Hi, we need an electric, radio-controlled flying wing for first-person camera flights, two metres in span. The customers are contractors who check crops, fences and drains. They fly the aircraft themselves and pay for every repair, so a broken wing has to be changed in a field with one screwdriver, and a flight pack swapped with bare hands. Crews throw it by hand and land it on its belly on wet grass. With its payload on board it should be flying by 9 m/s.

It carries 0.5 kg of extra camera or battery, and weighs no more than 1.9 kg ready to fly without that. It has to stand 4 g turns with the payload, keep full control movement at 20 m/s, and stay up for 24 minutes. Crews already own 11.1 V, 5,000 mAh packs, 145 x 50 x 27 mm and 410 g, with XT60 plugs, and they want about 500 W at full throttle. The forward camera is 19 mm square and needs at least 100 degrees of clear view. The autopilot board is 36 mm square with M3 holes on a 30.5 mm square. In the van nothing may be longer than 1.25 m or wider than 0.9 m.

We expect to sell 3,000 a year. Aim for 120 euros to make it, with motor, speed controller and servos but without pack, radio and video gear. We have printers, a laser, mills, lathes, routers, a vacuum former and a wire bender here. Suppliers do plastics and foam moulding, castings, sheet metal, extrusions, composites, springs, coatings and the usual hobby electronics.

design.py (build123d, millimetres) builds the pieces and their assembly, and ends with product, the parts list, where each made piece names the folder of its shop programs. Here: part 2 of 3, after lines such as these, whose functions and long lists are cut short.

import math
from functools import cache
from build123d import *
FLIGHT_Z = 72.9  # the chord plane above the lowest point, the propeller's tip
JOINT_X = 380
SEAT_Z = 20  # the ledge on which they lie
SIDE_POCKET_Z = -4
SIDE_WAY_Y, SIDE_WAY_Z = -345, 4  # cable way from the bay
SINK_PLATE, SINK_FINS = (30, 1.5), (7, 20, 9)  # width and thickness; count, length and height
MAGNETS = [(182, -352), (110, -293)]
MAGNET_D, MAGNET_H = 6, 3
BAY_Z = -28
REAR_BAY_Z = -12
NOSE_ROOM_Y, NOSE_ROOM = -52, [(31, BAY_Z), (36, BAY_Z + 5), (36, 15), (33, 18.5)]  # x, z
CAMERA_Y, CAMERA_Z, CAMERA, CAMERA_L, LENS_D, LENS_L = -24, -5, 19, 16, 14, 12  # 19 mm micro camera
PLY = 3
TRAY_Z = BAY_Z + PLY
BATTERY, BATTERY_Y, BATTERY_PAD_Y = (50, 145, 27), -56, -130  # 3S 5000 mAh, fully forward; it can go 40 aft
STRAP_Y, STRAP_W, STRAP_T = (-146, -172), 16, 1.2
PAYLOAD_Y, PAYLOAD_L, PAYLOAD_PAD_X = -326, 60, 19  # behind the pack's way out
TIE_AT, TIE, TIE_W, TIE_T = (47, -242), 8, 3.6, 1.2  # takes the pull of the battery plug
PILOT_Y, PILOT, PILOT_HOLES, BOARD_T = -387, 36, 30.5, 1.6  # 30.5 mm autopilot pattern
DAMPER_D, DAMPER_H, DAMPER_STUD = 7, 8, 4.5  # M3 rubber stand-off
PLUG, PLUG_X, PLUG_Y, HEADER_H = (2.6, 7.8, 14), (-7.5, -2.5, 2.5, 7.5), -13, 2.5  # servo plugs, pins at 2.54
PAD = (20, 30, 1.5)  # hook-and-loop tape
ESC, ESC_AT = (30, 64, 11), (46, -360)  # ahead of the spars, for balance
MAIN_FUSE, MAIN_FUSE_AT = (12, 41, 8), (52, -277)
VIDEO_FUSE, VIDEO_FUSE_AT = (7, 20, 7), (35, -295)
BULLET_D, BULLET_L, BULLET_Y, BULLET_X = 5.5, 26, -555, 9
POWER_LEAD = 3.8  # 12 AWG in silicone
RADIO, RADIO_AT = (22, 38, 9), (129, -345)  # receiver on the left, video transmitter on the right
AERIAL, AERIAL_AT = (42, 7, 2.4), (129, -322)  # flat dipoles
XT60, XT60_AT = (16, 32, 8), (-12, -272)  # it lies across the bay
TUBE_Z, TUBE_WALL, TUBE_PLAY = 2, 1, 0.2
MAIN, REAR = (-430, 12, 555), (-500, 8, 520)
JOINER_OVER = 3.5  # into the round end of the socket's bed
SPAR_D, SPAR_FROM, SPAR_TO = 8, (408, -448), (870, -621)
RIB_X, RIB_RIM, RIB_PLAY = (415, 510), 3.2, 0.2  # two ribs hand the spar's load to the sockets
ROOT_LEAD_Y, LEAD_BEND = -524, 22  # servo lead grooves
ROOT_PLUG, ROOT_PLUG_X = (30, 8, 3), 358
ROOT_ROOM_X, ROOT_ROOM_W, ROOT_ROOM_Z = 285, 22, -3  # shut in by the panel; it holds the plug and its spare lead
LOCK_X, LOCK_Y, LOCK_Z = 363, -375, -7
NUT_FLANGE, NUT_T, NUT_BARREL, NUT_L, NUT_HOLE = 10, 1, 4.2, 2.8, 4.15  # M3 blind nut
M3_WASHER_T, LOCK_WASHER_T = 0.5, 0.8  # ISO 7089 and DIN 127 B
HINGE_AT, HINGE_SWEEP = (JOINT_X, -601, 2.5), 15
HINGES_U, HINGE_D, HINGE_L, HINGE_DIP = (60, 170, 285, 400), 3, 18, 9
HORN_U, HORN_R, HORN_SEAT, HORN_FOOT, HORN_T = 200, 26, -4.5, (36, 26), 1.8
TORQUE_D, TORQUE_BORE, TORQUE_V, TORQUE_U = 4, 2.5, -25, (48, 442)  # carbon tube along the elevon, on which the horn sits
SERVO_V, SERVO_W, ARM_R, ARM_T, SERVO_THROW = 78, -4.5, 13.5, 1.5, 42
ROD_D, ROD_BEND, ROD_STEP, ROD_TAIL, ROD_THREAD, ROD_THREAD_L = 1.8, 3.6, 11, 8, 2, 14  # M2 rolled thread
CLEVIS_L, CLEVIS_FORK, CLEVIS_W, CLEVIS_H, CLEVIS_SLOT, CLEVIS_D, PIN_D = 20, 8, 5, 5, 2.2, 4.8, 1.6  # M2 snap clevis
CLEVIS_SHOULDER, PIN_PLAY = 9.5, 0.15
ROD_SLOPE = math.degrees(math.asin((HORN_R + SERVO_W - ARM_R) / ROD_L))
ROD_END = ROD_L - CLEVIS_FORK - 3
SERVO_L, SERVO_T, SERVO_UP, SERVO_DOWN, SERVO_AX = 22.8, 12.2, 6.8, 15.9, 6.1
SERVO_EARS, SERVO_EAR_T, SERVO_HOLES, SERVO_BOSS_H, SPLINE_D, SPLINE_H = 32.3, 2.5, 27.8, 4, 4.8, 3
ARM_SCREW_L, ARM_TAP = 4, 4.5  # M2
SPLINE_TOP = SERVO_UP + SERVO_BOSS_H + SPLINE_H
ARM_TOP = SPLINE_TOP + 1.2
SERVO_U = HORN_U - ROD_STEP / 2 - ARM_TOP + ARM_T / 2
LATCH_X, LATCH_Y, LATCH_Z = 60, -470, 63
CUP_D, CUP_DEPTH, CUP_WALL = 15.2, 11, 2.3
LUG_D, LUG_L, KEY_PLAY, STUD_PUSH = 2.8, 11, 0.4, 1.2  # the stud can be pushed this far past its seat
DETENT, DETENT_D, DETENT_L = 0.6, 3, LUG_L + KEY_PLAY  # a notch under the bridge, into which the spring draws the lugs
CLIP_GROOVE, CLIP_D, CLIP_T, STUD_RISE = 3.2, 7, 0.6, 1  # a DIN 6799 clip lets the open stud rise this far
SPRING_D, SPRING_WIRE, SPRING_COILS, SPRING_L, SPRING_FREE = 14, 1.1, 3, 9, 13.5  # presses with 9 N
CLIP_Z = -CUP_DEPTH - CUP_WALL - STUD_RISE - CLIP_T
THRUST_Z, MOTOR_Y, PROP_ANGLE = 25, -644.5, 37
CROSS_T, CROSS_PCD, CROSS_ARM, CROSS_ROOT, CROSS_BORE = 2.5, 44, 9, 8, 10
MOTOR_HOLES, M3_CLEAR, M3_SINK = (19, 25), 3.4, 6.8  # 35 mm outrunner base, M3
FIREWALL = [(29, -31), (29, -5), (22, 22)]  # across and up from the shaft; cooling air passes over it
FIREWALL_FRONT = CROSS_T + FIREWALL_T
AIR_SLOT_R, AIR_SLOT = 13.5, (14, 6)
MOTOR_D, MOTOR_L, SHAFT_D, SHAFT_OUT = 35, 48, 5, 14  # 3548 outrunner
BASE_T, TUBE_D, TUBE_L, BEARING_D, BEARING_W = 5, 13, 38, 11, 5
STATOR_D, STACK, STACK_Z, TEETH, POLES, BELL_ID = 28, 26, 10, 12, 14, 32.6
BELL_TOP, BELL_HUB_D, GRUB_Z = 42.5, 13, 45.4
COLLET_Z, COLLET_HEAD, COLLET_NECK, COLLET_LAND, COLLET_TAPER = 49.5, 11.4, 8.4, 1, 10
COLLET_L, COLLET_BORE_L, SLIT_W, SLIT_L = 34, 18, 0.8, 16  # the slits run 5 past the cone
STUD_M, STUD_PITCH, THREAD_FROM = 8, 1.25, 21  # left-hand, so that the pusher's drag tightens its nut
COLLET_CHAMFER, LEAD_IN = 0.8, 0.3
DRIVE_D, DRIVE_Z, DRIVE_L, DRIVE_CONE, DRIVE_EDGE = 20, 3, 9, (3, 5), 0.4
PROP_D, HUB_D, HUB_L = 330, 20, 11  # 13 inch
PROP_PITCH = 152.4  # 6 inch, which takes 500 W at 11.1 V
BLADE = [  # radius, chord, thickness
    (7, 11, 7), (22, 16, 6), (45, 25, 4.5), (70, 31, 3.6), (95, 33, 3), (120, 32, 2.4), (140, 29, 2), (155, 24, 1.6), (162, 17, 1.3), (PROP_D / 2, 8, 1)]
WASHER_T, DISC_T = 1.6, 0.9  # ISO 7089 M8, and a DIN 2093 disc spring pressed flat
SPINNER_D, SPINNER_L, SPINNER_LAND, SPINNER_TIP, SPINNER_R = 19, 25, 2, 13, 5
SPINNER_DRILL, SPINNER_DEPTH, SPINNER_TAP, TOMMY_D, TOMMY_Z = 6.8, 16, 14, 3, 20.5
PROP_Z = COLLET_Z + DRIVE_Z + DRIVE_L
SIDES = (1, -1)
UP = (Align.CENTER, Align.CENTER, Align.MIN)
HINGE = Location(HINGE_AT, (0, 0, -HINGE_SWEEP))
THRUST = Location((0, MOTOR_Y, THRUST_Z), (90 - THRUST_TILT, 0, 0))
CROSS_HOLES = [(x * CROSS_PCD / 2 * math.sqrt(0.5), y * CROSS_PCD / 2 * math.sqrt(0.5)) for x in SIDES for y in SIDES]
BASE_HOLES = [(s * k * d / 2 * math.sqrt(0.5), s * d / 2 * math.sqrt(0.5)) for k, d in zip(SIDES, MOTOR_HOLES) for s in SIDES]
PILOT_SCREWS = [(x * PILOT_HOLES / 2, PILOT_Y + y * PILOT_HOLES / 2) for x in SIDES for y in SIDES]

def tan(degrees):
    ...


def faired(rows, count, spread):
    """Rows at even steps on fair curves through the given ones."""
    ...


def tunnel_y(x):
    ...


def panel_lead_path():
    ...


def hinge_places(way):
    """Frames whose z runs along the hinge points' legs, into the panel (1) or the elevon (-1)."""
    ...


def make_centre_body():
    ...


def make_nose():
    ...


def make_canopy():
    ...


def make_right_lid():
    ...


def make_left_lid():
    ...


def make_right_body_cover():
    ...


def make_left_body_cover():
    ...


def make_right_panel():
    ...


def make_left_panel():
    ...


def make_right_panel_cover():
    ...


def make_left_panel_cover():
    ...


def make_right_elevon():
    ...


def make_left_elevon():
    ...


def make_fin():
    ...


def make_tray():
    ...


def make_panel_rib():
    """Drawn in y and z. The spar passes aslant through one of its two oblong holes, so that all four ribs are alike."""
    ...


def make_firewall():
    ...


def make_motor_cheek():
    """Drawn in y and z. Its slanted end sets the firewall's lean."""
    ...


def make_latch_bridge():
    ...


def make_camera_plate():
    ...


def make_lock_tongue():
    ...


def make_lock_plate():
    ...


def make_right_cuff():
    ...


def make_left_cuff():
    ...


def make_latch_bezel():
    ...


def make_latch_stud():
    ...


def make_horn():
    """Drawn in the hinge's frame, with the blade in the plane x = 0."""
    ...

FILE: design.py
# ---------------------------------------------------------------- metal

def make_pushrod():
    """The Z-bend's step lies along x through the origin; the thread points to -y."""
    half = ROD_STEP / 2
    with BuildPart() as rod:
        with BuildLine() as path:
            FilletPolyline((-half, ROD_TAIL), (-half, 0), (half, 0), (half, -ROD_END), radius=ROD_BEND)
        with BuildSketch(Plane((-half, ROD_TAIL, 0), z_dir=(0, -1, 0))):
            Circle(ROD_D / 2)
        sweep(path=path.line)
        with Locations(Location((half, -ROD_END, 0), (-90, 0, 0))):
            Cylinder(ROD_THREAD / 2, ROD_THREAD_L, align=UP)
    return rod.part


def make_latch_spring():
    return make_ring(SPRING_D - 2 * SPRING_WIRE, SPRING_D, SPRING_L)


def make_motor_cross():
    with BuildPart() as cross:
        with BuildSketch() as arms:
            for angle in (45, -45):
                SlotCenterToCenter(CROSS_PCD, CROSS_ARM, rotation=angle)
            fillet(arms.vertices().sort_by_distance((0, 0, 0))[:4], CROSS_ROOT)  # open for air and leads
            Circle(CROSS_BORE / 2, mode=Mode.SUBTRACT)
            with Locations(*CROSS_HOLES):
                Circle(M3_CLEAR / 2, mode=Mode.SUBTRACT)
        extrude(amount=CROSS_T)
        with Locations(*[Location((x, y, 0), (180, 0, 0)) for x, y in BASE_HOLES]):
            CounterSinkHole(M3_CLEAR / 2, M3_SINK / 2, counter_sink_angle=90)
    return cross.part


def collet_d(z):
    return COLLET_HEAD - (COLLET_HEAD - COLLET_NECK) * (z - COLLET_LAND) / COLLET_TAPER


def make_collet():
    neck, r = COLLET_LAND + COLLET_TAPER, STUD_M / 2
    with BuildPart() as collet:
        with BuildSketch(Plane.XZ):
            Polygon((SHAFT_D / 2 + LEAD_IN, 0), (COLLET_HEAD / 2, 0), (COLLET_HEAD / 2, COLLET_LAND), (COLLET_NECK / 2, neck), (r, neck + 0.2),
                    (r, COLLET_L - COLLET_CHAMFER), (r - COLLET_CHAMFER, COLLET_L), (0, COLLET_L),
                    (0, COLLET_BORE_L + SHAFT_D / 2 / tan(59)), (SHAFT_D / 2, COLLET_BORE_L), (SHAFT_D / 2, LEAD_IN), align=None)
        revolve(axis=Axis.Z)
        with PolarLocations(0, 2, angular_range=180):
            Box(2 * COLLET_HEAD, SLIT_W, SLIT_L, align=UP, mode=Mode.SUBTRACT)
    return collet.part


def make_drive_ring():
    """Its cone closes the collet; its face drives the propeller."""
    r, neck = DRIVE_D / 2, COLLET_LAND + COLLET_TAPER - DRIVE_Z
    with BuildPart() as ring:
        with BuildSketch(Plane.XZ):
            Polygon((collet_d(DRIVE_Z) / 2, 0), (r - DRIVE_CONE[0], 0), (r, DRIVE_CONE[1]), (r, DRIVE_L - DRIVE_EDGE), (r - DRIVE_EDGE, DRIVE_L),
                    (COLLET_NECK / 2, DRIVE_L), (COLLET_NECK / 2, neck), align=None)
        revolve(axis=Axis.Z)
    return ring.part


def spinner_profile():
    """The nut's outside, from its seat to its tip."""
    with BuildLine() as profile:
        Polyline((SPINNER_D / 2, 0), (SPINNER_D / 2, SPINNER_LAND), (SPINNER_TIP / 2, SPINNER_L), (0, SPINNER_L))
        fillet(profile.vertices().group_by(Axis.Y)[-1].sort_by(Axis.X)[-1], SPINNER_R)
    return profile.wire()


def make_spinner_nut():
    drill = SPINNER_DRILL / 2
    with BuildPart() as nut:
        with BuildSketch(Plane.XZ):
            with BuildLine():
                add(spinner_profile())
                Polyline((0, SPINNER_L), (0, SPINNER_DEPTH + drill / tan(59)), (drill, SPINNER_DEPTH), (drill, SPINNER_TAP),
                         (STUD_M / 2, SPINNER_TAP), (STUD_M / 2, LEAD_IN), (STUD_M / 2 + LEAD_IN, 0), (SPINNER_D / 2, 0))
            make_face()
        revolve(axis=Axis.Z)
        with Locations(Location((0, 0, TOMMY_Z), (0, 90, 0))):
            Cylinder(TOMMY_D / 2, SPINNER_D, mode=Mode.SUBTRACT)
    return nut.part


# ---------------------------------------------------------------- bought: motor and propeller

def make_ring(bore, d, length, lead_in=0):
    with BuildPart() as ring:
        Cylinder(d / 2, length, align=UP)
        if lead_in:
            chamfer(ring.edges().filter_by(GeomType.CIRCLE), lead_in)
        Cylinder(bore / 2, length, align=UP, mode=Mode.SUBTRACT)
    return ring.part


def make_motor_base():
    with BuildPart() as base:
        Cylinder(MOTOR_D / 2, BASE_T, align=UP)
        chamfer(base.edges().group_by(Axis.Z)[0], 1.5)
        Cylinder(TUBE_D / 2, TUBE_L, align=UP)
        with BuildSketch():
            with Locations(*BASE_HOLES):
                Circle(1.5)
            with PolarLocations(AIR_SLOT_R - 0.5, 4):
                SlotOverall(13, 4.6, rotation=90)
        extrude(amount=BASE_T, mode=Mode.SUBTRACT)
        Cylinder(BEARING_D / 2 - 1, TUBE_L, align=UP, mode=Mode.SUBTRACT)
        with Locations((0, 0, 0), (0, 0, TUBE_L - BEARING_W)):
            Cylinder(BEARING_D / 2, BEARING_W, align=UP, mode=Mode.SUBTRACT)
    return base.part


def make_motor_stator():
    with BuildPart() as stator:
        with BuildSketch():
            Circle(STATOR_D / 2)
            Circle(STATOR_D / 2 - 1, mode=Mode.SUBTRACT)
            with PolarLocations(STATOR_D / 2, TEETH, 180 / TEETH):
                Rectangle(4, 1.6, mode=Mode.SUBTRACT)
            with PolarLocations(10.3, TEETH):
                Rectangle(6, 1.8)
            Circle(TUBE_D / 2 + 1.5)
            Circle(TUBE_D / 2, mode=Mode.SUBTRACT)
        extrude(amount=STACK)
    return stator.part


def make_motor_coil():
    with BuildPart() as coil:
        for r, wide in ((8.1, 4), (12.5, 6.2)):
            with BuildSketch(Plane.YZ.offset(r)):
                with Locations((0, STACK / 2)):
                    RectangleRounded(wide, STACK + wide - 1, 1.6)
        loft()
        Box(STATOR_D, 1.8, STACK, align=UP, mode=Mode.SUBTRACT)
    return coil.part


def make_motor_magnet():
    with BuildPart() as magnet:
        with BuildSketch(Plane.XZ):
            Polygon((STATOR_D / 2 + 0.3, 0), (BELL_ID / 2, 0), (BELL_ID / 2, STACK), (STATOR_D / 2 + 0.3, STACK), align=None)
        revolve(axis=Axis.Z, revolution_arc=0.8 * 360 / POLES)
    return magnet.part


def make_motor_bell():
    r, hub = MOTOR_D / 2, BELL_HUB_D / 2
    with BuildPart() as bell:
        with BuildSketch(Plane.XZ):
            Polygon((BELL_ID / 2, BASE_T + 1), (r, BASE_T + 1), (r, BELL_TOP - 2.5), (r - 2.5, BELL_TOP), (hub, BELL_TOP), (hub, MOTOR_L), (SHAFT_D / 2, MOTOR_L),
                    (SHAFT_D / 2, TUBE_L), (3.4, TUBE_L), (3.4, BELL_TOP - 2), (BELL_ID / 2 - 1.5, BELL_TOP - 2), (BELL_ID / 2, BELL_TOP - 3.5), align=None)
        revolve(axis=Axis.Z)
        with BuildSketch(Plane.XY.offset(BELL_TOP)):
            with PolarLocations(11, 6, 30):
                SlotOverall(8, 6, rotation=90)
        extrude(amount=-2.5, mode=Mode.SUBTRACT)
        with Locations(Location((0, 0, GRUB_Z), (0, 90, 0))):
            Cylinder(1.5, 2 * hub, align=UP, mode=Mode.SUBTRACT)
    return bell.part


def make_motor_shaft():
    with BuildPart() as shaft:
        with Locations((0, 0, -2)):
            Cylinder(SHAFT_D / 2, MOTOR_L + SHAFT_OUT + 2, align=UP)
        chamfer(shaft.edges().filter_by(GeomType.CIRCLE), 0.3)
        with Locations((0, 0, -0.75)):
            add(make_ring(4, 6, 0.75), mode=Mode.SUBTRACT)  # circlip groove
    return shaft.part


def make_e_clip(groove, d, thick):
    with BuildPart() as clip:
        add(make_ring(groove, d, thick))
        with Locations((d / 2, 0, 0)):
            Box(d, 0.83 * groove, 3 * thick, mode=Mode.SUBTRACT)
    return clip.part


def make_propeller():
    with BuildPart() as blade:
        for r, chord, thick in faired(BLADE, 26, 1.5):
            twist = min(math.degrees(math.atan(PROP_PITCH / (2 * math.pi * r))), 30)
            with BuildSketch(Plane.YZ.offset(r)):
                with Locations((0, HUB_L / 2)):
                    Ellipse(chord / 2, thick / 2, rotation=twist)
        loft()
    with BuildPart() as propeller:
        Cylinder(HUB_D / 2, HUB_L, align=UP)
        with PolarLocations(0, 2):
            add(blade.part)
        Cylinder(STUD_M / 2 + 0.025, HUB_L, align=UP, mode=Mode.SUBTRACT)
    return propeller.part


# ---------------------------------------------------------------- bought: servos and hinges

def make_servo_case():
    mid = SERVO_AX - SERVO_L / 2
    with BuildPart() as case:
        with Locations((mid, 0, -SERVO_DOWN)):
            Box(SERVO_L, SERVO_T, SERVO_UP + SERVO_DOWN, align=UP)
        fillet(case.edges().filter_by(Axis.Z), 0.6)
        with BuildSketch():
            with Locations((mid, 0)):
                RectangleRounded(SERVO_EARS, SERVO_T, 1)
                with GridLocations(SERVO_HOLES, 0, 2, 1):
                    Circle(1, mode=Mode.SUBTRACT)
        extrude(amount=SERVO_EAR_T)
        with BuildSketch(Plane.XY.offset(SERVO_UP)):
            Circle(5.8)
            with Locations((-6.6, 0)):
                Circle(2.8)
        extrude(amount=SERVO_BOSS_H)
        with Locations((0, 0, SERVO_UP + SERVO_BOSS_H)):
            Hole(SPLINE_D / 2 + 0.05, SERVO_BOSS_H)
    return case.part


def spline_section():
    with BuildSketch() as sketch:
        Circle(SPLINE_D / 2)
        with PolarLocations(SPLINE_D / 2, 21):
            Rectangle(0.5, 0.3, mode=Mode.SUBTRACT)
    return sketch.sketch


def make_servo_output():
    with BuildPart() as output:
        with Locations((0, 0, SERVO_UP)):
            Cylinder(SPLINE_D / 2, SERVO_BOSS_H + 0.5, align=UP)
        extrude(spline_section().moved(Pos(0, 0, SERVO_UP)), amount=SERVO_BOSS_H + SPLINE_H)
        with Locations((0, 0, SPLINE_TOP)):
            Hole(1, ARM_TAP)
    return output.part


def make_servo_arm():
    """The arm points along +y."""
    low = SERVO_UP + SERVO_BOSS_H + 0.5
    with BuildPart() as arm:
        with Locations((0, 0, low)):
            Cylinder(SPLINE_D / 2 + 1.2, ARM_TOP - low, align=UP)
        with BuildSketch(Plane.XY.offset(ARM_TOP)):
            Polygon((3, 0), (2.3, ARM_R), (-2.3, ARM_R), (-3, 0), align=None)
            with Locations((0, ARM_R)):
                Circle(2.3)
                Circle((ROD_D + 0.15) / 2, mode=Mode.SUBTRACT)
            with Locations((0, 7), (0, 10)):
                Circle(0.5, mode=Mode.SUBTRACT)
        extrude(amount=-ARM_T)
        extrude(spline_section().moved(Pos(0, 0, low)), amount=SPLINE_H - 0.5, mode=Mode.SUBTRACT)
        with Locations((0, 0, ARM_TOP)):
            Hole(1.1)
    return arm.part


def make_clevis():
    """The rod lies along z. The pin, along x through the origin, is moulded on one leaf and snaps into the other."""
    with BuildPart() as clevis:
        with BuildSketch(Plane.YZ):
            Circle(CLEVIS_H / 2)
            Rectangle(CLEVIS_H, CLEVIS_SHOULDER, align=(Align.CENTER, Align.MIN))
        extrude(amount=CLEVIS_W / 2, both=True)
        with Locations((0, 0, CLEVIS_SHOULDER)):
            Cone(CLEVIS_D / 2, CLEVIS_D / 2 - 0.2, CLEVIS_L - CLEVIS_SHOULDER, align=UP)
        Box(CLEVIS_SLOT, 2 * CLEVIS_H, 2 * CLEVIS_FORK, mode=Mode.SUBTRACT)
        Cylinder(ROD_THREAD / 2, CLEVIS_L, align=UP, mode=Mode.SUBTRACT)
        Cylinder(PIN_D / 2, CLEVIS_W + 1, rotation=(0, 90, 0))
    return clevis.part


def hinge_leg():
    """A ball knuckle on the x axis and a ribbed leg along z."""
    r = HINGE_D / 2
    with BuildPart() as leg:
        with BuildSketch(Plane.XZ):
            with BuildLine():
                CenterArc((0, 0), r, -90, 150)
                ribs = [p for z in range(5, HINGE_L - 3, 3) for p in ((r, z), (r, z + 1.5), (r - 0.3, z + 3))]
                Polyline((r / 2, r * math.sin(math.radians(60))), (r / 2, 2.2), (r, 3.5), *ribs[1:], (0.5, HINGE_L + 0.5), (0, HINGE_L + 0.5), (0, -r))
            make_face()
        revolve(axis=Axis.Z)
    return leg.part


def make_hinge_fork():
    with BuildPart() as fork:
        add(hinge_leg())
        with Locations((0, 0, -1)):
            Box(0.9, 2 * HINGE_D, 5.2, mode=Mode.SUBTRACT)
        with Locations((0, 0, 1.2)):
            Box(HINGE_D - 0.8, 1.2, 2.4, align=UP)
            Box(0.9, 2 * HINGE_D, 0.4, align=UP, mode=Mode.SUBTRACT)
        Cylinder(0.4, 2, rotation=(0, 90, 0))
    return fork.part


def make_hinge_tongue():
    with BuildPart() as tongue:
        add(hinge_leg())
        with Locations(*[(side * 1.4, 0, -1) for side in SIDES]):
            Box(2, 2 * HINGE_D, 5.4, mode=Mode.SUBTRACT)
        Cylinder(0.43, 2, rotation=(0, 90, 0), mode=Mode.SUBTRACT)
    return tongue.part


# ---------------------------------------------------------------- bought: electrics

def make_block(size, radius, along=Axis.Z):
    with BuildPart() as block:
        Box(*size, align=UP)
        fillet(block.edges().filter_by(along), radius)
    return block.part


def make_strap(span, over, wide=STRAP_W, thick=STRAP_T):
    """Closed through the tray, whose top is z = 0, round something span wide and over high."""
    high = PLY + over
    with BuildPart() as strap:
        with BuildSketch(Plane.XZ):
            with Locations((0, high / 2 - PLY)):
                RectangleRounded(span + 2 * thick, high + 2 * thick, 0.9 + thick)
                RectangleRounded(span, high, 0.9, mode=Mode.SUBTRACT)
        extrude(amount=wide / 2, both=True)
    return strap.part


def make_cable_tie():
    with BuildPart() as tie:
        add(make_strap(TIE, POWER_LEAD, TIE_W, TIE_T))
        with Locations((0, 0, POWER_LEAD + TIE_T / 2)):
            Box(6, TIE_W + 2.6, 4.5, align=UP)  # ratchet head
    return tie.part


def make_speed_controller():
    wide, long, high = ESC
    with BuildPart() as esc:
        add(make_block((wide, long, high - 4), 2, Axis.Y))
        with Locations((0, -6, high - 4)):
            with GridLocations(4, 0, 7, 1):
                Box(1.6, 40, 4, align=UP)  # heat sink
        with Locations(*[Location((side * 6, long / 2 - 8, high - 4), (90, 0, 0)) for side in SIDES]):
            Cylinder(4, 14)  # capacitors
    return esc.part


def make_autopilot():
    with BuildPart() as pilot:
        with BuildSketch():
            RectangleRounded(PILOT, PILOT, 3)
            with GridLocations(PILOT_HOLES, PILOT_HOLES, 2, 2):
                Circle(1.6, mode=Mode.SUBTRACT)
        extrude(amount=BOARD_T)
        for x, y, size in ((0, 2, (10, 10, 1.4)), (-10, 5, (4, 4, 1)), (10, 5, (3, 2.5, 1)), (-14.5, -3, (6, 7.5, 2.8)), (0, 14, (9, 6, 3))):
            with Locations((x, y, BOARD_T)):
                Box(*size, align=UP)  # processor, gyro with accelerometer, barometer, USB and receiver sockets
        with Locations(*[(x, PLUG_Y, BOARD_T) for x in PLUG_X]):
            Box(PLUG[0], PLUG[1], HEADER_H, align=UP)
            with GridLocations(0, 2.54, 1, 3):
                Cylinder(0.35, HEADER_H + 6, align=UP)
    return pilot.part


def make_servo_plug():
    with BuildPart() as plug:
        Box(*PLUG, align=UP)
        chamfer(plug.edges().filter_by(Axis.Z).group_by(Axis.X)[0], 0.6)  # key
        with GridLocations(0, 2.54, 1, 3):
            Cylinder(0.33, 7, align=UP, mode=Mode.SUBTRACT)
    return plug.part


def make_plug_half(size, socket):
    """One half of a keyed plug pair that parts across y at the origin."""
    wide, long, high = size
    with BuildPart() as half:
        with Locations((0, long / 4 * (-1 if socket else 1), 0)):
            Box(wide, long / 2, high, align=UP)
        with Locations((0, -long / 8, 0.2 * high)):
            Box(wide - 0.4 * high, long / 4, 0.6 * high, align=UP, mode=Mode.SUBTRACT if socket else Mode.ADD)
    return half.part


def make_root_half(socket):
    """One half of the servo lead's plug pair; the socket's clip hooks over the plug's nib."""
    long, wide, high = ROOT_PLUG
    with BuildPart() as half:
        add(make_plug_half((wide, long, high), socket))
        with BuildSketch(Plane.YZ):
            if socket:
                Polygon((-8, high), (-5, high), (-5, high + 0.7), (4.1, high + 0.7), (4.1, high), (5, high), (6.5, high + 1.5), (-8, high + 1.5), align=None)
            else:
                Polygon((2, high), (4, high), (4, high + 0.6), align=None)
        extrude(amount=wide / 4, both=True)
    return half.part


def make_receiver():
    with BuildPart() as receiver:
        add(make_block(RADIO, 2))
        with Locations((0, RADIO[1] / 2 - 4, 2)):
            Box(RADIO[0] - 4, 8, RADIO[2] - 3.5, align=UP, mode=Mode.SUBTRACT)  # socket for its lead
    return receiver.part


def make_video_transmitter():
    wide, long, high = RADIO
    with BuildPart() as transmitter:
        with Locations((0, 0, -SINK_PLATE[1])):  # heat sink
            Box(SINK_PLATE[0], long, SINK_PLATE[1], align=UP)
            with GridLocations(0, 4, 1, SINK_FINS[0]):
                Box(SINK_FINS[1], 1, SINK_FINS[2], align=(Align.CENTER, Align.CENTER, Align.MAX))
        Box(wide, long, BOARD_T, align=UP)
        Box(wide - 2, long - 12, high - 3, align=UP)  # screening can
        with Locations((0, long / 2 - 3, 0)):
            Box(12, 5, 5, align=UP)
        with Locations(Location((0, -long / 2 + 7, 4.5), (90, 0, 0))):
            Cylinder(3.2, 12, align=UP)  # SMA aerial socket
    return transmitter.part


def make_camera():
    with BuildPart() as camera:
        with Locations((0, 0, -CAMERA_L)):
            add(make_block((CAMERA, CAMERA, CAMERA_L), 2))
        Cylinder(6, LENS_L, align=UP)  # M12 lens
        with Locations((0, 0, LENS_L - 5)):
            Cylinder(LENS_D / 2, 5, align=UP)
        with Locations((0, 0, LENS_L - 0.6)):
            Cone(3, 5.5, 0.6, align=UP, mode=Mode.SUBTRACT)
    return camera.part


# ---------------------------------------------------------------- bought: fasteners

def make_arm_screw():
    with BuildPart() as screw:
        with BuildSketch(Plane.XZ):
            Polygon((0, -ARM_SCREW_L), (0.75, -ARM_SCREW_L), (1, 0.25 - ARM_SCREW_L), (1, 0), (2, 0), (2, 0.7), (1.2, 1.6), (0, 1.6), align=None)
        revolve(axis=Axis.Z)
        with BuildSketch(Plane.XY.offset(1.6)):
            Rectangle(2, 0.5)
            Rectangle(0.5, 2)
        extrude(amount=-0.9, mode=Mode.SUBTRACT)
    return screw.part


def make_screw(length, head):
    """An M3 screw with a "cap", "pan" or "sunk" head."""
    shapes = {"cap": [(2.75, 0), (2.75, 2.7), (2.45, 3), (0, 3)], "pan": [(2.8, 0), (2.8, 1.1), (1.6, 2.4), (0, 2.4)], "sunk": [(3.36, 0), (0, 0)]}
    top = shapes[head][-1][1]
    with BuildPart() as screw:
        with BuildSketch(Plane.XZ):
            Polygon((0, -length), (1.15, -length), (1.5, 0.35 - length), (1.5, -1.86 if head == "sunk" else 0), *shapes[head], align=None)
        revolve(axis=Axis.Z)
        with BuildSketch(Plane.XY.offset(top)):
            if head == "pan":
                Rectangle(3, 0.7)
                Rectangle(0.7, 3)
            else:
                RegularPolygon(1.25 if head == "cap" else 1, 6, major_radius=False)
        extrude(amount=-1.3, mode=Mode.SUBTRACT)
    return screw.part


def make_grub_screw():
    with BuildPart() as screw:
        with Locations((0, 0, -4)):
            Cylinder(1.5, 4, align=UP)
        chamfer(screw.edges().group_by(Axis.Z)[0], 0.35)
        with BuildSketch():
            RegularPolygon(0.75, 6, major_radius=False)
        extrude(amount=-1.5, mode=Mode.SUBTRACT)
    return screw.part


def make_clevis_nut():
    with BuildPart() as nut:
        with BuildSketch():
            RegularPolygon(2, 6, major_radius=False)
            Circle(ROD_THREAD / 2, mode=Mode.SUBTRACT)
        extrude(amount=1.6)
    return nut.part


def make_blind_nut():
    """The screw draws its flange onto the wood; its knurl keeps it from turning."""
    with BuildPart() as nut:
        Cylinder(NUT_FLANGE / 2, NUT_T, align=UP)
        with Locations((0, 0, -NUT_L)):
            Cylinder(NUT_BARREL / 2, NUT_L, align=UP)
        chamfer(nut.edges().group_by(Axis.Z)[0], 0.3)
        with BuildSketch():
            with PolarLocations(NUT_BARREL / 2, 12):
                Rectangle(0.3, 0.3, rotation=45)
        extrude(amount=-NUT_L, mode=Mode.SUBTRACT)
        Cylinder(1.5, 3 * NUT_L, mode=Mode.SUBTRACT)
    return nut.part


def make_pin(d, length):
    with BuildPart() as pin:
        Cylinder(d / 2, length, align=UP)
        chamfer(pin.edges().filter_by(GeomType.CIRCLE), 0.2)
    return pin.part


def make_lock_washer():
    with BuildPart() as washer:
        add(make_ring(3.6, 6.2, LOCK_WASHER_T))
        with Locations(Location((3.1, 0, LOCK_WASHER_T / 2), (30, 0, 0))):
            Box(3.1, 0.25, 4 * LOCK_WASHER_T, mode=Mode.SUBTRACT)
    return washer.part


def make_damper():
    with BuildPart() as damper:
        Cylinder(DAMPER_D / 2, DAMPER_H, align=UP)
        with Locations((0, 0, -DAMPER_STUD)):
            Cylinder(1.5, DAMPER_STUD, align=UP)
        with Locations((0, 0, DAMPER_H)):
            Hole(1.5, DAMPER_STUD)
    return damper.part


# ---------------------------------------------------------------- places

AIR = Location((0, 0, FLIGHT_Z))
MOTOR = AIR * THRUST
ROTOR = MOTOR * Rot(0, 0, PROP_ANGLE)


def at(x, y, z, turn=(0, 0, 0)):
    return AIR * Location((x, y, z), turn)


def sided(place):
    """A place on the right, and its like on the left, for a piece that is symmetric about its own xz plane."""
    plane = Plane(place)
    origin, x, z = (Vector(-v.X, v.Y, v.Z) for v in (plane.origin, plane.x_dir, plane.z_dir))
    return [AIR * place, AIR * Plane(origin, x, z).location]


def hinged(u, v, w, turn=(0, 0, 0)):
    """The like for a piece that is symmetric about its own yz plane, placed from the hinge."""
    return [place * Rot(0, 0, -90) for place in sided(HINGE * Location((u, v, w), turn) * Rot(0, 0, 90))]


def laid(start, end):
    return Plane(Vector(*start, TUBE_Z), z_dir=Vector(*end) - Vector(*start)).location


def xyz(place, x=0, y=0, z=0):
    return list((place * Pos(x, y, z)).position)


def way(place, x, y, z):
    return [b - a for a, b in zip(xyz(place), xyz(place, x, y, z))]


def lead(d, finish, points, side=1):
    """A cable on the airframe through points in the aircraft's frame."""
    spots = [Vector(side * x, y, z + FLIGHT_Z) for x, y, z in points]
    runs = [b - a for a, b in zip(spots, spots[1:])]
    ways = [runs[0], *(a / a.dot(a) + b / b.dot(b) for a, b in zip(runs, runs[1:])), runs[-1]]
    return {"d": d, "finish": finish, "through": [["airframe", list(p), list(w.normalized())] for p, w in zip(spots, ways)]}


if __name__ == "__main__":
    sleeves = {name: make_ring(d + TUBE_PLAY, d + 2 * TUBE_WALL, 2 * JOINT_X - 2) for name, (_, d, _) in (("main", MAIN), ("rear", REAR))}
    sockets = {name: make_ring(d + TUBE_PLAY, d + 2 * TUBE_WALL, end - JOINT_X - 1) for name, (_, d, end) in (("main", MAIN), ("rear", REAR))}
    joiners = {name: make_ring(d - 2 * TUBE_WALL, d, 2 * (end + JOINER_OVER), 0.4) for name, (_, d, end) in (("main", MAIN), ("rear", REAR))}
    spar = make_ring(SPAR_D - 2 * TUBE_WALL, SPAR_D, math.dist(SPAR_FROM, SPAR_TO))
    torque_tube = make_ring(TORQUE_BORE, TORQUE_D, TORQUE_U[1] - TORQUE_U[0])
    washer, blind_nut, magnet, pad = make_ring(3.2, 7, M3_WASHER_T), make_blind_nut(), make_pin(MAGNET_D, MAGNET_H), make_block(PAD, 3)
    servo = HINGE * Plane((SERVO_U, SERVO_V, SERVO_W), x_dir=(0, 1, 0), z_dir=(1, 0, 0)).location
    servos, arms = sided(servo), [place * Rot(0, 0, 90 * side + 90) for side, place in zip(SIDES, sided(servo))]
    rod = HINGE * Location((HORN_U - ROD_STEP / 2, SERVO_V, SERVO_W - ARM_R), (ROD_SLOPE, 0, 0))
    rods = [place * Rot(-90, 0, 0) for place in sided(rod * Rot(90, 0, 0))]
    clevises = sided(HINGE * Location((HORN_U, 0, -HORN_R), (ROD_SLOPE - 90, 0, 0)))
    latches = [at(side * LATCH_X, LATCH_Y, LATCH_Z) for side in SIDES]
    locks = sided(Pos(LOCK_X, LOCK_Y, LOCK_Z))
    lock_seats = [place * Location((0, 0, -PLY), (180, 0, 0)) for place in locks]
    washers_t = M3_WASHER_T + LOCK_WASHER_T
    radios = sided(Location((*RADIO_AT, SIDE_POCKET_Z), (0, 0, 90)))
    aerials = sided(Pos(*AERIAL_AT, SIDE_POCKET_Z))
    root_plugs = sided(Location((ROOT_PLUG_X, ROOT_LEAD_Y, ROOT_ROOM_Z), (0, 0, -90)))
    battery_plug = at(*XT60_AT, TRAY_Z, (0, 0, 90))
    pads = [radios[1], at(*ESC_AT, TRAY_Z), at(0, BATTERY_PAD_Y, TRAY_Z), *(at(side * PAYLOAD_PAD_X, PAYLOAD_Y, TRAY_Z) for side in SIDES)]
    board_z, bullet_z = TRAY_Z + DAMPER_H, REAR_BAY_Z + BULLET_D / 2
    plug_z = board_z + BOARD_T + HEADER_H
    bearings = [MOTOR * Pos(0, 0, z) for z in (0, TUBE_L - BEARING_W)]

    assembly = Compound(children=[
        AIR * make_centre_body(),  # Centre body-1
        AIR * make_nose(),  # Nose-1
        AIR * make_canopy(),  # Canopy-1
        AIR * make_right_lid(),  # Right lid-1
        AIR * make_left_lid(),  # Left lid-1
        AIR * make_right_body_cover(),  # Right body cover-1
        AIR * make_left_body_cover(),  # Left body cover-1
        AIR * make_right_panel(),  # Right panel-1
        AIR * make_left_panel(),  # Left panel-1
        AIR * make_right_panel_cover(),  # Right panel cover-1
        AIR * make_left_panel_cover(),  # Left panel cover-1
        AIR * make_right_elevon(),  # Right elevon-1
        AIR * make_left_elevon(),  # Left elevon-1
        *[at(side * JOINT_X, 0, 0) * make_fin() for side in SIDES],  # Fin
        AIR * make_right_cuff(),  # Right cuff-1
        AIR * make_left_cuff(),  # Left cuff-1
        at(1 - JOINT_X, MAIN[0], TUBE_Z, (0, 90, 0)) * sleeves["main"],  # Main sleeve-1
        at(1 - JOINT_X, REAR[0], TUBE_Z, (0, 90, 0)) * sleeves["rear"],  # Rear sleeve-1
        at(-MAIN[2] - JOINER_OVER, MAIN[0], TUBE_Z, (0, 90, 0)) * joiners["main"],  # Main joiner-1
        at(-REAR[2] - JOINER_OVER, REAR[0], TUBE_Z, (0, 90, 0)) * joiners["rear"],  # Rear joiner-1
        *[place * sockets["main"] for place in sided(laid((JOINT_X + 1, MAIN[0]), (MAIN[2], MAIN[0])))],  # Main socket
        *[place * sockets["rear"] for place in sided(laid((JOINT_X + 1, REAR[0]), (REAR[2], REAR[0])))],  # Rear socket
        *[place * spar for place in sided(laid(SPAR_FROM, SPAR_TO))],  # Spar
        *[at(side * x - PLY / 2, 0, 0, (90, 90, 0)) * make_panel_rib() for side in SIDES for x in RIB_X],  # Panel rib
        *[place * torque_tube for place in sided(HINGE * Location((TORQUE_U[0], TORQUE_V, HORN_SEAT), (0, 90, 0)))],  # Torque tube
        *[place * make_lock_plate() for place in locks],  # Lock plate
        *[place * Pos(0, 0, -PLY) * make_lock_tongue() for place in locks],  # Lock tongue
        *[place * Pos(0, 0, PLY) * blind_nut for place in locks],  # Blind nut
        *[place * washer for place in lock_seats],  # Washer
        *[place * Pos(0, 0, M3_WASHER_T) * make_lock_washer() for place in lock_seats],  # Lock washer
        *[place * Pos(0, 0, washers_t) * make_screw(8, "pan") for place in lock_seats],  # Lock screw
        at(0, 0, BAY_Z) * make_tray(),  # Tray-1
        at(0, LATCH_Y, SEAT_Z - PLY) * make_latch_bridge(),  # Latch bridge-1
        at(0, 0, SEAT_Z - PLY) * make_camera_plate(),  # Camera plate-1
        *[place * make_latch_bezel() for place in latches],  # Latch bezel
        *[place * Pos(0, 0, -CUP_DEPTH) * make_latch_spring() for place in latches],  # Latch spring
        *[place * make_latch_stud() for place in latches],  # Latch stud
        *[place * Location((0, 0, CLIP_Z), (0, 0, 90 - 90 * side)) * make_e_clip(CLIP_GROOVE, CLIP_D, CLIP_T) for side, place in zip(SIDES, latches)],  # Latch clip
        *[at(side * x, y, z) * magnet for z in (SEAT_Z - MAGNET_H, SEAT_Z) for side in SIDES for x, y in MAGNETS],  # Magnet
        MOTOR * Pos(0, 0, -FIREWALL_FRONT) * make_firewall(),  # Firewall-1
        *[at(x, 0, 0, (90, 90, 0)) * make_motor_cheek() for x in (FIREWALL[0][0] - PLY, -FIREWALL[0][0])],  # Motor cheek
        *[MOTOR * Location((x, y, -FIREWALL_FRONT), (180, 0, 0)) * blind_nut for x, y in CROSS_HOLES],  # Blind nut
        MOTOR * Pos(0, 0, -CROSS_T) * make_motor_cross(),  # Motor cross-1
        *[MOTOR * Pos(x, y, 0) * washer for x, y in CROSS_HOLES],  # Washer
        *[MOTOR * Pos(x, y, M3_WASHER_T) * make_lock_washer() for x, y in CROSS_HOLES],  # Lock washer
        *[MOTOR * Pos(x, y, washers_t) * make_screw(12, "cap") for x, y in CROSS_HOLES],  # Cross screw
        *[MOTOR * Location((x, y, 0.04 - CROSS_T), (180, 0, 0)) * make_screw(6, "sunk") for x, y in BASE_HOLES],  # Motor screw
        MOTOR * make_motor_base(),  # Motor base-1
        MOTOR * Pos(0, 0, STACK_Z) * make_motor_stator(),  # Motor stator-1
        *[MOTOR * Location((0, 0, STACK_Z), (0, 0, 360 * k / TEETH)) * make_motor_coil() for k in range(TEETH)],  # Motor coil
        *[place * make_ring(7, BEARING_D, BEARING_W) for place in bearings],  # Motor bearing outer ring
        *[place * make_ring(SHAFT_D, 6.9, BEARING_W) for place in bearings],  # Motor bearing inner ring

        ROTOR * make_motor_bell(),  # Motor bell-1
        *[ROTOR * Location((0, 0, STACK_Z), (0, 0, 360 * k / POLES)) * make_motor_magnet() for k in range(POLES)],  # Motor magnet
        ROTOR * make_motor_shaft(),  # Motor shaft-1
        ROTOR * Pos(0, 0, -0.7) * make_e_clip(4, 9, 0.7),  # Motor circlip-1
        ROTOR * Location((SHAFT_D / 2 + 4, 0, GRUB_Z), (0, 90, 0)) * make_grub_screw(),  # Motor grub screw-1
        ROTOR * Pos(0, 0, COLLET_Z) * make_collet(),  # Collet-1
        ROTOR * Pos(0, 0, COLLET_Z + DRIVE_Z) * make_drive_ring(),  # Drive ring-1
        ROTOR * Pos(0, 0, PROP_Z) * make_propeller(),  # Propeller-1
        ROTOR * Pos(0, 0, PROP_Z + HUB_L) * make_ring(8.4, 16, WASHER_T),  # Propeller washer-1
        ROTOR * Pos(0, 0, PROP_Z + HUB_L + WASHER_T) * make_ring(8.2, 16, DISC_T),  # Disc spring-1
        ROTOR * Pos(0, 0, PROP_Z + HUB_L + WASHER_T + DISC_T) * make_spinner_nut(),  # Spinner nut-1
        *[place * make_servo_case() for place in servos],  # Servo case
        *[place * make_servo_output() for place in arms],  # Servo output
        *[place * make_servo_arm() for place in arms],  # Servo arm
        *[place * Pos(0, 0, ARM_TOP) * make_arm_screw() for place in arms],  # Arm screw
        *[place * make_pushrod() for place in rods],  # Pushrod
        *[place * make_clevis() for place in clevises],  # Clevis
        *[place * Pos(0, 0, CLEVIS_L) * make_clevis_nut() for place in clevises],  # Clevis nut
        *[place * make_horn() for place in hinged(HORN_U, 0, 0)],  # Horn
        *[sided(place)[k] * make_hinge_fork() for k in (0, 1) for place in hinge_places(1)],  # Hinge fork
        *[sided(place)[k] * make_hinge_tongue() for k in (0, 1) for place in hinge_places(-1)],  # Hinge tongue
        at(0, BATTERY_Y - BATTERY[1] / 2, TRAY_Z + PAD[2]) * make_block(BATTERY, 3, Axis.Y),  # Battery-1
        *[at(0, y, TRAY_Z) * make_strap(BATTERY[0], PAD[2] + BATTERY[2]) for y in STRAP_Y],  # Battery strap
        at(0, PAYLOAD_Y, TRAY_Z, (0, 0, 90)) * make_strap(PAYLOAD_L, 0),  # Payload strap-1
        at(*TIE_AT, TRAY_Z) * make_cable_tie(),  # Cable tie-1
        *[place * pad for place in pads],  # Pad
        radios[0] * Pos(0, 0, SINK_PLATE[1]) * make_video_transmitter(),  # Video transmitter-1
        radios[1] * Location((0, 0, PAD[2]), (0, 0, 180)) * make_receiver(),  # Receiver-1
        aerials[0] * make_block(AERIAL, 1),  # Video aerial-1
        aerials[1] * make_block(AERIAL, 1),  # Receiver aerial-1
        at(*ESC_AT, TRAY_Z + PAD[2]) * make_speed_controller(),  # Speed controller-1
        at(*MAIN_FUSE_AT, TRAY_Z) * make_block(MAIN_FUSE, 2),  # Main fuse-1
        at(*VIDEO_FUSE_AT, TRAY_Z) * make_block(VIDEO_FUSE, 2, Axis.Y),  # Video fuse-1
        *[at(k * BULLET_X, BULLET_Y, bullet_z, (90, 0, 0)) * make_pin(BULLET_D, BULLET_L) for k in (-1, 0, 1)],  # Phase plug
        at(0, CAMERA_Y, CAMERA_Z, (-90, 0, 0)) * make_camera(),  # Camera-1
        at(0, PILOT_Y, board_z) * make_autopilot(),  # Autopilot-1
        *[at(x, y, BAY_Z, (180, 0, 0)) * blind_nut for x, y in PILOT_SCREWS],  # Blind nut
        *[at(x, y, TRAY_Z) * make_damper() for x, y in PILOT_SCREWS],  # Damper
        *[at(x, y, board_z + BOARD_T) * make_screw(5, "pan") for x, y in PILOT_SCREWS],  # Autopilot screw
        *[at(x, PILOT_Y + PLUG_Y, plug_z) * make_servo_plug() for x in PLUG_X],  # Servo plug
        battery_plug * make_plug_half(XT60, False),  # Battery plug-1
        battery_plug * make_plug_half(XT60, True),  # Battery socket-1
        *[place * Rot(0, 0, 90 - 90 * side) * make_root_half(False) for side, place in zip(SIDES, root_plugs)],  # Root plug
        *[place * Rot(0, 0, 90 - 90 * side) * make_root_half(True) for side, place in zip(SIDES, root_plugs)],  # Root socket
    ])

    def copies(name, *numbers):
        return [f"{name}-{n}" for n in numbers]

    def run(name, count):
        return copies(name, *range(1, count + 1))

    def made(name, material, finish, **more):
        return {name: {"folder": name.lower().replace(" ", "_"), "material": material, "finish": finish, **more}}

    def bought(name, what, material, finish, grams, **more):
        return {name: {"bought": what, "material": material, "finish": finish, "grams": round(grams, 2), **more}}

    def carbon(name, shape, d, bore):
        what = f"carbon tube {d} x {bore} x {shape.bounding_box().size.Z:.0f}, 3K wrapped"
        return bought(name, what, "carbon fibre", "black plastic", shape.volume * 1.55 / 1000)

    def thread(male, d, pitch, start, end, **more):
        return {"male": male, "d": d, "pitch": pitch, "from": list(start), "to": list(end), **more}

    def put(names, direction, travel):
        return {"put": names, "from": list(direction), "travel": travel}

    OUTRUNNER = "brushless outrunner motor 3548, 900 KV, 50 A, shaft 5"
    SERVO = "hobby servo of the 9 g size, metal gears, 5 V, 0.18 N m, output tapped M2"
    HINGE_POINT = "pinned hinge point 3 x 37, nylon"
    ABOVE, BELOW, AFT, AHEAD = (0, 0, 1), (0, 0, -1), (0, -1, 0), (0, 1, 0)
    SHAFT_AFT, SHAFT_AHEAD = way(MOTOR, 0, 0, 1), way(MOTOR, 0, 0, -1)
    HANDS = [(1, "right", 1), (2, "left", -1)]  # copy number, name, side
    mouldings = ["Centre body", "Nose", "Canopy", "Fin", *(f"{hand} {part}" for hand in ("Right", "Left") for part in ("lid", "body cover", "panel", "panel cover", "elevon"))]
    plywoods = ["Tray", "Firewall", "Motor cheek", "Latch bridge", "Camera plate", "Lock tongue", "Lock plate", "Panel rib"]
    hinge_frames = hinged(0, 0, 0)
    stator = ["Motor base-1", "Motor stator-1", *run("Motor coil", TEETH), *run("Motor bearing outer ring", 2)]
    rotor = ["Motor bell-1", "Motor shaft-1", "Motor circlip-1", "Motor grub screw-1", *run("Motor magnet", POLES), *run("Motor bearing inner ring", 2)]
    spinner = ["Collet-1", "Drive ring-1", "Propeller-1", "Propeller washer-1", "Disc spring-1", "Spinner nut-1"]

    def hinges(name, n):
        return copies(name, *range((n - 1) * len(HINGES_U) + 1, n * len(HINGES_U) + 1))

    def ribs(n):
        return copies("Panel rib", 2 * n - 1, 2 * n)

    def magnets(n, in_lid):
        first = len(MAGNETS) * (2 * in_lid + n - 1) + 1
        return copies("Magnet", *range(first, first + len(MAGNETS)))

    def side_joins(n, hand):
        panel, elevon = f"{hand.title()} panel-1", f"{hand.title()} elevon-1"
        glued = {
            "Centre body-1": [f"{hand.title()} body cover-1", f"Lock plate-{n}", f"Motor cheek-{n}", f"Fin-{n}", *magnets(n, False)],
            panel: [f"{hand.title()} panel cover-1", f"{hand.title()} cuff-1",
                    *(f"{name}-{n}" for name in ("Main socket", "Rear socket", "Spar", "Lock tongue", "Servo case")), *ribs(n), *hinges("Hinge fork", n)],
            elevon: [f"Horn-{n}", f"Torque tube-{n}", *hinges("Hinge tongue", n)],
            f"Torque tube-{n}": [f"Horn-{n}"],
            **{f"{tube}-{n}": ribs(n) for tube in ("Main socket", "Rear socket", "Spar")},
            f"{hand.title()} lid-1": magnets(n, True),
            "Canopy-1": [f"Latch bezel-{n}"]}
        return [
            *([name, host, "glue"] for host, names in glued.items() for name in names),
            *([a, b, "magnet"] for a, b in zip(magnets(n, True), magnets(n, False))),
            [f"Blind nut-{n}", f"Lock plate-{n}", "press"],
            [f"Motor cheek-{n}", "Firewall-1", "glue"],
            [f"Latch clip-{n}", f"Latch stud-{n}", "snap"]]

    def side_joints(n, hand, side):
        """The servo's throw is set in the radio; through the rod it gives the elevon 20 degrees each way."""
        axis = way(hinge_frames[n - 1], side, 0, 0)
        return [
            {"name": f"{hand} servo", "type": "hinge", "on": "airframe", "moves": f"{hand} arm", "at": xyz(servos[n - 1], z=ARM_TOP), "axis": axis, "range": [-SERVO_THROW, SERVO_THROW]},
            {"name": f"{hand} rod", "type": "hinge", "on": f"{hand} arm", "moves": f"{hand} rod", "at": xyz(rods[n - 1]), "axis": axis},
            {"name": f"{hand} elevon", "type": "hinge", "on": "airframe", "moves": f"{hand} elevon", "at": xyz(hinge_frames[n - 1], side * HINGES_U[1]), "axis": axis},
            {"name": f"{hand} latch", "type": "turn-slide", "on": "airframe", "moves": f"{hand} latch", "at": xyz(latches[n - 1]), "axis": [0, 0, 1],
             "range": {"slide": [-STUD_PUSH, 0], "turn": [0, 90]}, "after": {f"{hand} latch.slide": -(DETENT + STUD_PUSH) / 2},  # pushed out of its notch to be turned
             "holds_by": ["Latch bridge-1", f"Latch stud-{n}"]}]

    def panel_steps(n, hand, side):
        name = hand.title()
        into_panel, into_elevon = (way(sided(hinge_places(w)[0])[n - 1], 0, 0, -1) for w in (1, -1))
        return [
            {"group": f"{hand} elevon", "steps": [
                {"put": [f"{name} elevon-1"]},
                put([f"Torque tube-{n}"], BELOW, 20),
                put([f"Horn-{n}"], BELOW, 20),
                *(put(list(pair), into_elevon, 25) for pair in zip(hinges("Hinge tongue", n), hinges("Hinge fork", n)))]},
            {"group": f"{hand} linkage", "steps": [
                {"put": [f"Pushrod-{n}"]},
                {"put": [f"Servo arm-{n}"], "along": f"Pushrod-{n}"},
                put([f"Servo output-{n}", f"Servo case-{n}"], way(servos[n - 1], 0, 0, -1), 15),
                put([f"Arm screw-{n}"], way(servos[n - 1], 0, 0, 1), 10),
                *(put([f"{name}-{n}"], way(clevises[n - 1], 0, 0, -1), 20) for name in ("Clevis nut", "Clevis"))]},
            {"group": f"{hand} frame", "steps": [
                {"put": [f"Main socket-{n}"]},
                put(ribs(n), (side, 0, 0), MAIN[2] - JOINT_X),
                put([f"Rear socket-{n}"], (-side, 0, 0), REAR[2] - JOINT_X),
                put([f"Spar-{n}"], way(sided(laid(SPAR_FROM, SPAR_TO))[n - 1], 0, 0, 1), 130)]},
            {"group": f"{hand} panel", "steps": [
                {"put": [f"{name} panel-1"]},
                put([f"@{hand} frame"], BELOW, 40),
                put([f"Lock tongue-{n}"], BELOW, 30),
                put([f"{name} panel cover-1"], BELOW, 30),
                put([f"{name} cuff-1"], AHEAD, 50),
                put([f"@{hand} elevon"], into_panel, 30),
                put([f"@{hand} linkage"], BELOW, 40)]}]  # the clevis is spread, and snapped shut through the horn

    # Rails
    # 11.1 V (12.6 charged), 50 A: 3S pack, XT60 plug (the only isolator), 50 A slow fuse and 12 AWG leads to the speed controller; from it three
    # 12 AWG phases run through bullet plugs to the motor. At full throttle it draws 45 A, to which the controller's limit is set; in cruise 10 A.
    # 11.1 V, 0.4 A: a tap at the controller's input, with a 2 A fuse, feeds the video transmitter.
    # 5 V, 5 A: the speed controller's regulator feeds the autopilot by the throttle lead; from its pin rail run the
    # receiver (0.1 A) and both servos (0.8 A each at stall), through a locking plug at each panel joint.
    # Until a switch on the pilot's radio arms it, after the canopy is shut, the autopilot sends no throttle and keeps the video transmitter at low power.
    # Once armed, it still sends no throttle until it has sensed the throw and the propeller is clear of the hand.
    # The controller is sensorless and brakes electrically. It stops the motor when the signal is lost, when it overheats, and
    # at 3.2 V a cell: a flight pack has no protection board, and is charged outside the aircraft through its balance plug.
    (xt_x, xt_y), xt_z, xt_half = XT60_AT, TRAY_Z + XT60[2] / 2, XT60[1] / 2
    (esc_x, esc_y), esc_z, esc_half = ESC_AT, TRAY_Z + PAD[2] + 3.5, ESC[1] / 2
    (fuse_x, fuse_y), fuse_z, fuse_half = MAIN_FUSE_AT, TRAY_Z + MAIN_FUSE[2] / 2, MAIN_FUSE[1] / 2
    (tap_x, tap_y), tap_z, tap_half = VIDEO_FUSE_AT, TRAY_Z + VIDEO_FUSE[2] / 2, VIDEO_FUSE[1] / 2
    (tie_x, tie_y), tie_z = TIE_AT, TRAY_Z + POWER_LEAD / 2
    battery_end, pole = BATTERY_Y - BATTERY[1], 3.6
    plug_y, plug_top = PILOT_Y + PLUG_Y, plug_z + PLUG[2]
    radio_x, radio_z, root_z = RADIO_AT[0] - RADIO[1] / 2, SIDE_POCKET_Z + PAD[2] + 4, ROOT_ROOM_Z + ROOT_PLUG[2] / 2
    aerial_x, aerial_y, aerial_z = AERIAL_AT[0] + AERIAL[0] / 2, AERIAL_AT[1], SIDE_POCKET_Z + AERIAL[2] / 2

    def into_plug(k):
        return [(PLUG_X[k], plug_y, plug_top + 4), (PLUG_X[k], plug_y, plug_top)]

    def battery_lead(k):
        """It loops round to the plug, with slack for the pack's travel."""
        x, y, end, r = -10 - k * pole, xt_y - k * pole, xt_x - xt_half, 18.5 + k * pole
        turn = [(end - 4 - r * math.sin(a), y + r * (1 - math.cos(a)), xt_z + 2 * a) for a in (math.radians(45 * n) for n in range(4, -1, -1))]
        return [(x, battery_end, -10), (x, battery_end - 14, -10), (x - 6 + k, battery_end - 28 + 2.5 * k, -12), *turn, (end, y, xt_z)]

    def service_loop(k):
        """From the socket to the cable tie: long enough to lift the plug out of the bay and grip it."""
        x, y, end, r = tie_x + 2 * k, xt_y - k * pole, xt_x + xt_half, 17
        turn = [(x, tie_y + 5 + r * math.sin(a), tie_z + r * (1 - math.cos(a))) for a in (math.radians(45 * n) for n in range(4, -1, -1))]
        return [(end, y, xt_z), (end + 6, y, xt_z), (end + 22, y, xt_z + 6), (x - 10, y + 4, 0), (x - 2, y + 19 + 2 * k, 9), *turn, (x, tie_y - 2, tie_z)]

    def phase_lead(k):
        x, y = esc_x + 8 * k, esc_y - esc_half
        return [(x, y, esc_z + 1), (x, y - 4, esc_z + 2), (x, y - 11, -14), (x - 1, y - 20, -9.5), (38 + 8 * k, -428, -8.5),
                (32 + 8 * k, -443, -8.5), (8 + 8 * k, -500, -8.5), (k * BULLET_X, BULLET_Y + 20, bullet_z), (k * BULLET_X, BULLET_Y, bullet_z)]

    def motor_lead(k):
        end = BULLET_Y - BULLET_L
        return [(k * BULLET_X, end, bullet_z), (k * BULLET_X, end - 8, bullet_z + 1),
                *(xyz(THRUST, (POWER_LEAD + 0.2) * k, up - AIR_SLOT_R, z) for up, z in ((-1.5, -24), (0, -12), (0.2, 1)))]

    def spare_lead():
        """It winds through the root's room, so that the plug can be drawn out and mated before the panel is home."""
        start, r, straight = ROOT_PLUG_X - ROOT_PLUG[0] / 2, 4.7, 5.5
        bends = [(start - r * (2 + 2 * n - math.cos(a)), (-1) ** n * (straight + r * math.sin(a))) for n in range(5) for a in map(math.radians, range(0, 181, 45))]
        lead_in = [(start - r * math.sin(a), r * (1 - math.cos(a))) for a in map(math.radians, (0, 15, 50))]
        return [(x, ROOT_LEAD_Y + y, root_z) for x, y in (*lead_in, *bends, *((2 * start - 12 * r - x, y) for x, y in lead_in[::-1]))]

    def panel_lead():
        """Through the tunnel in the panel's cover."""
        _, (corner_x, _), _ = panel_lead_path()
        start_x = corner_x - LEAD_BEND * tan((90 + HINGE_SWEEP) / 2)
        turns = [math.radians((90 + HINGE_SWEEP) * k / 3) for k in range(4)]
        return [(start_x - 10, ROOT_LEAD_Y, root_z + 1)] + [(start_x + LEAD_BEND * math.sin(a), ROOT_LEAD_Y - LEAD_BEND * (1 - math.cos(a)), root_z + 1) for a in turns]

    to_fuse = [*service_loop(1), (fuse_x - 2, fuse_y + fuse_half, tie_z + 1)]
    from_fuse = [(fuse_x, fuse_y - fuse_half, fuse_z), (fuse_x, esc_y + esc_half, esc_z)]
    minus_lead = [*service_loop(-1), (esc_x - 3, fuse_y + fuse_half, tie_z + 0.5), (esc_x - 3, esc_y + esc_half, esc_z)]
    throttle_lead = [(esc_x - ESC[0] / 2, -378, esc_z), (26, -378, esc_z + 2), (22, -380, -4), (15, -385, 8), (PLUG_X[2] + 2, plug_y + 5, 10), *into_plug(2)]
    receiver_lead = [(-radio_x - 6, SIDE_WAY_Y, radio_z + 1), (2 - radio_x, SIDE_WAY_Y, radio_z + 3), (-96, SIDE_WAY_Y, 8), (-64, SIDE_WAY_Y - 2, 10), (-22, plug_y + 22, 12),
                     (PLUG_X[1] - 2, plug_y + 5, 11), *into_plug(1)]
    extension = [
        *spare_lead(), *((x, tunnel_y(x), 0) for x in (275, 260, 90, 75)),
        (52, -512, 5), (42, -500, 12), (34, -470, 13), (18, -432, 13), (PLUG_X[3] + 1, plug_y - 14, 12), (PLUG_X[3], plug_y - 5, 10), *into_plug(3)]
    servo_lead = [
        (ROOT_PLUG_X + ROOT_PLUG[0] / 2, ROOT_LEAD_Y, root_z), (JOINT_X + 10, ROOT_LEAD_Y, root_z + 1), *panel_lead(), xyz(servo, SERVO_AX, 0, 4 - SERVO_DOWN)]
    tap = [(tap_x, esc_y + esc_half, esc_z), (tap_x, tap_y - tap_half, tap_z)]
    video_supply = [
        (tap_x, tap_y + tap_half, tap_z), (tap_x, tap_y + tap_half + 3, tap_z + 0.7), (tap_x, tap_y + tap_half + 8, tap_z + 8), (tap_x + 1, tap_y + tap_half + 2, tap_z + 18),
        (tap_x + 8, tap_y - 5, 0), (58, SIDE_WAY_Y + 14, 6),
        (68, SIDE_WAY_Y + 2, 8), (96, SIDE_WAY_Y, 8), (radio_x + 1, SIDE_WAY_Y, radio_z - 1)]
    video_control = [
        (0, PILOT_Y + 17, board_z + 3), (2, PILOT_Y + 21, board_z + 6), (14, PILOT_Y + 22, 0), (50, SIDE_WAY_Y - 8, 8), (68, SIDE_WAY_Y - 4, 8), (96, SIDE_WAY_Y - 4, 8),
        (radio_x + 1, SIDE_WAY_Y - 4, radio_z - 1)]
    camera_lead = [
        (0, CAMERA_Y - CAMERA_L, CAMERA_Z + 2), (0, NOSE_ROOM_Y + 4, CAMERA_Z + 5), (0, NOSE_ROOM_Y - 2, 4.4), (2, NOSE_ROOM_Y - 9, 8.5), (20, -85, 9), (32, -125, 9),
        (34, -178, 10), (52, -202, 12), (61, -232, 12), (65, -265, 12), (65, -325, 12), (71, SIDE_WAY_Y + 5, 12), (96, SIDE_WAY_Y + 4, 9), (radio_x + 1, SIDE_WAY_Y + 4, radio_z - 1)]
    coax = [(aerial_x + 11, SIDE_WAY_Y + 2, radio_z), (aerial_x + 16, (SIDE_WAY_Y + aerial_y) / 2, 0), (aerial_x + 6, aerial_y, aerial_z), (aerial_x, aerial_y, aerial_z)]
    cables = [
        *(lead(POWER_LEAD, "red rubber", route) for route in (battery_lead(1), to_fuse, from_fuse)),
        *(lead(POWER_LEAD, "black rubber", route) for route in (battery_lead(-1), minus_lead)),
        *(lead(POWER_LEAD, colour, route(k)) for route in (phase_lead, motor_lead) for k, colour in ((-1, "red rubber"), (0, "yellow rubber"), (1, "black rubber"))),
        *(lead(1.3, "orange plastic", route) for route in (throttle_lead, receiver_lead)),  # flat, three cores
        *(lead(1.3, "orange plastic", route, side) for route in (extension, servo_lead) for side in SIDES),
        *(lead(2, "red plastic", route) for route in (tap, video_supply)),  # two cores
        lead(1, "green plastic", video_control),
        lead(2, "yellow plastic", camera_lead),  # three cores
        lead(2, "black plastic", [(radio_x + RADIO[1] + 5, SIDE_WAY_Y, radio_z + 0.5), *coax]),
        lead(1.2, "grey plastic", [(radio_x + RADIO[1], SIDE_WAY_Y, radio_z), *coax], -1)]

    product = {
        "name": "FX-79 Buffalo FPV flying wing",
        "yearly": 3000,
        "pieces": {
            **{name: entry for part in mouldings for name, entry in made(part, "foam", "#e6e5ea plastic").items()},  # EPO bead foam of 28 g a litre
            **{name: entry for part in plywoods for name, entry in made(part, "plywood", "plywood").items()},
            **made("Right cuff", "ABS", "black plastic"), **made("Left cuff", "ABS", "black plastic"),
            **made("Latch bezel", "ABS", "black plastic"), **made("Latch stud", "PA6-GF30", "white plastic"), **made("Horn", "PA6-GF30", "white plastic"),
            **made("Latch spring", "stainless steel 304", "stainless steel"),
            **made("Pushrod", "stainless spring steel 301", "stainless steel", threads=[thread(True, ROD_THREAD, 0.4, (ROD_STEP / 2, -ROD_END, 0), (ROD_STEP / 2, ROD_THREAD_L - ROD_END, 0))]),
            **made("Motor cross", "aluminium 5052-H32", "black anodised"),
            **made("Collet", "aluminium 7075-T6", "aluminium", threads=[thread(True, STUD_M, STUD_PITCH, (0, 0, COLLET_L), (0, 0, THREAD_FROM), left=True)]),
            **made("Drive ring", "aluminium 6061-T6", "aluminium"),
            **made("Spinner nut", "aluminium 6061-T6", "aluminium", threads=[thread(False, STUD_M, STUD_PITCH, (0, 0, 0), (0, 0, SPINNER_TAP), left=True)]),
            **{name: entry for size, (_, d, _) in (("Main", MAIN), ("Rear", REAR)) for name, entry in {
                **carbon(f"{size} sleeve", sleeves[size.lower()], d + 2 * TUBE_WALL, d + TUBE_PLAY),
                **carbon(f"{size} socket", sockets[size.lower()], d + 2 * TUBE_WALL, d + TUBE_PLAY),
                **carbon(f"{size} joiner", joiners[size.lower()], d, d - 2 * TUBE_WALL)}.items()},
            **carbon("Spar", spar, SPAR_D, SPAR_D - 2 * TUBE_WALL),
            **carbon("Torque tube", torque_tube, TORQUE_D, TORQUE_BORE),
            **bought("Motor base", OUTRUNNER, "aluminium", "black anodised", 15, threads=[thread(False, 3, 0.5, (x, y, 0), (x, y, BASE_T)) for x, y in BASE_HOLES]),
            **bought("Motor stator", OUTRUNNER, "electrical steel", "green paint", 44),
            **bought("Motor coil", OUTRUNNER, "copper", "copper", 2.2),
            **bought("Motor bearing outer ring", OUTRUNNER, "bearing steel", "steel", 1.3),
            **bought("Motor bearing inner ring", OUTRUNNER, "bearing steel", "steel", 0.6),
            **bought("Motor bell", OUTRUNNER, "steel and aluminium", "#5a1820 paint", 35, threads=[thread(False, 3, 0.5, (BELL_HUB_D / 2, 0, GRUB_Z), (SHAFT_D / 2, 0, GRUB_Z))]),
            **bought("Motor magnet", OUTRUNNER, "neodymium magnet", "nickel", 1.9),
            **bought("Motor shaft", OUTRUNNER, "hardened steel", "steel", 9.8),
            **bought("Motor circlip", OUTRUNNER, "spring steel", "blackened steel", 0.2),
            **bought("Motor grub screw", OUTRUNNER, "steel", "blackened steel", 0.2, threads=[thread(True, 3, 0.5, (0, 0, 0), (0, 0, -4))]),
            **bought("Propeller", "propeller 13 x 6, two blades, bore 8", "PA6-GF30", "black plastic", 28),
            **bought("Servo case", SERVO, "PA6-GF30", "black plastic", 12.7),
            **bought("Servo output", SERVO, "brass", "brass", 0.7, threads=[thread(False, 2, 0.4, (0, 0, SPLINE_TOP), (0, 0, SPLINE_TOP - ARM_TAP))]),
            **bought("Servo arm", "single arm 13.5 for a 21-tooth spline 4.8", "acetal (POM)", "white plastic", 0.4),
            **bought("Hinge fork", HINGE_POINT, "PA6", "white plastic", 0.14),
            **bought("Hinge tongue", HINGE_POINT, "PA6", "white plastic", 0.12),
            **bought("Battery", "lithium polymer flight pack 3S 11.1 V 5000 mAh 25C", "lithium polymer cells", "blue plastic", 410),
            **bought("Battery strap", "hook-and-loop strap 16 x 200", "fabric", "black fabric", 3),
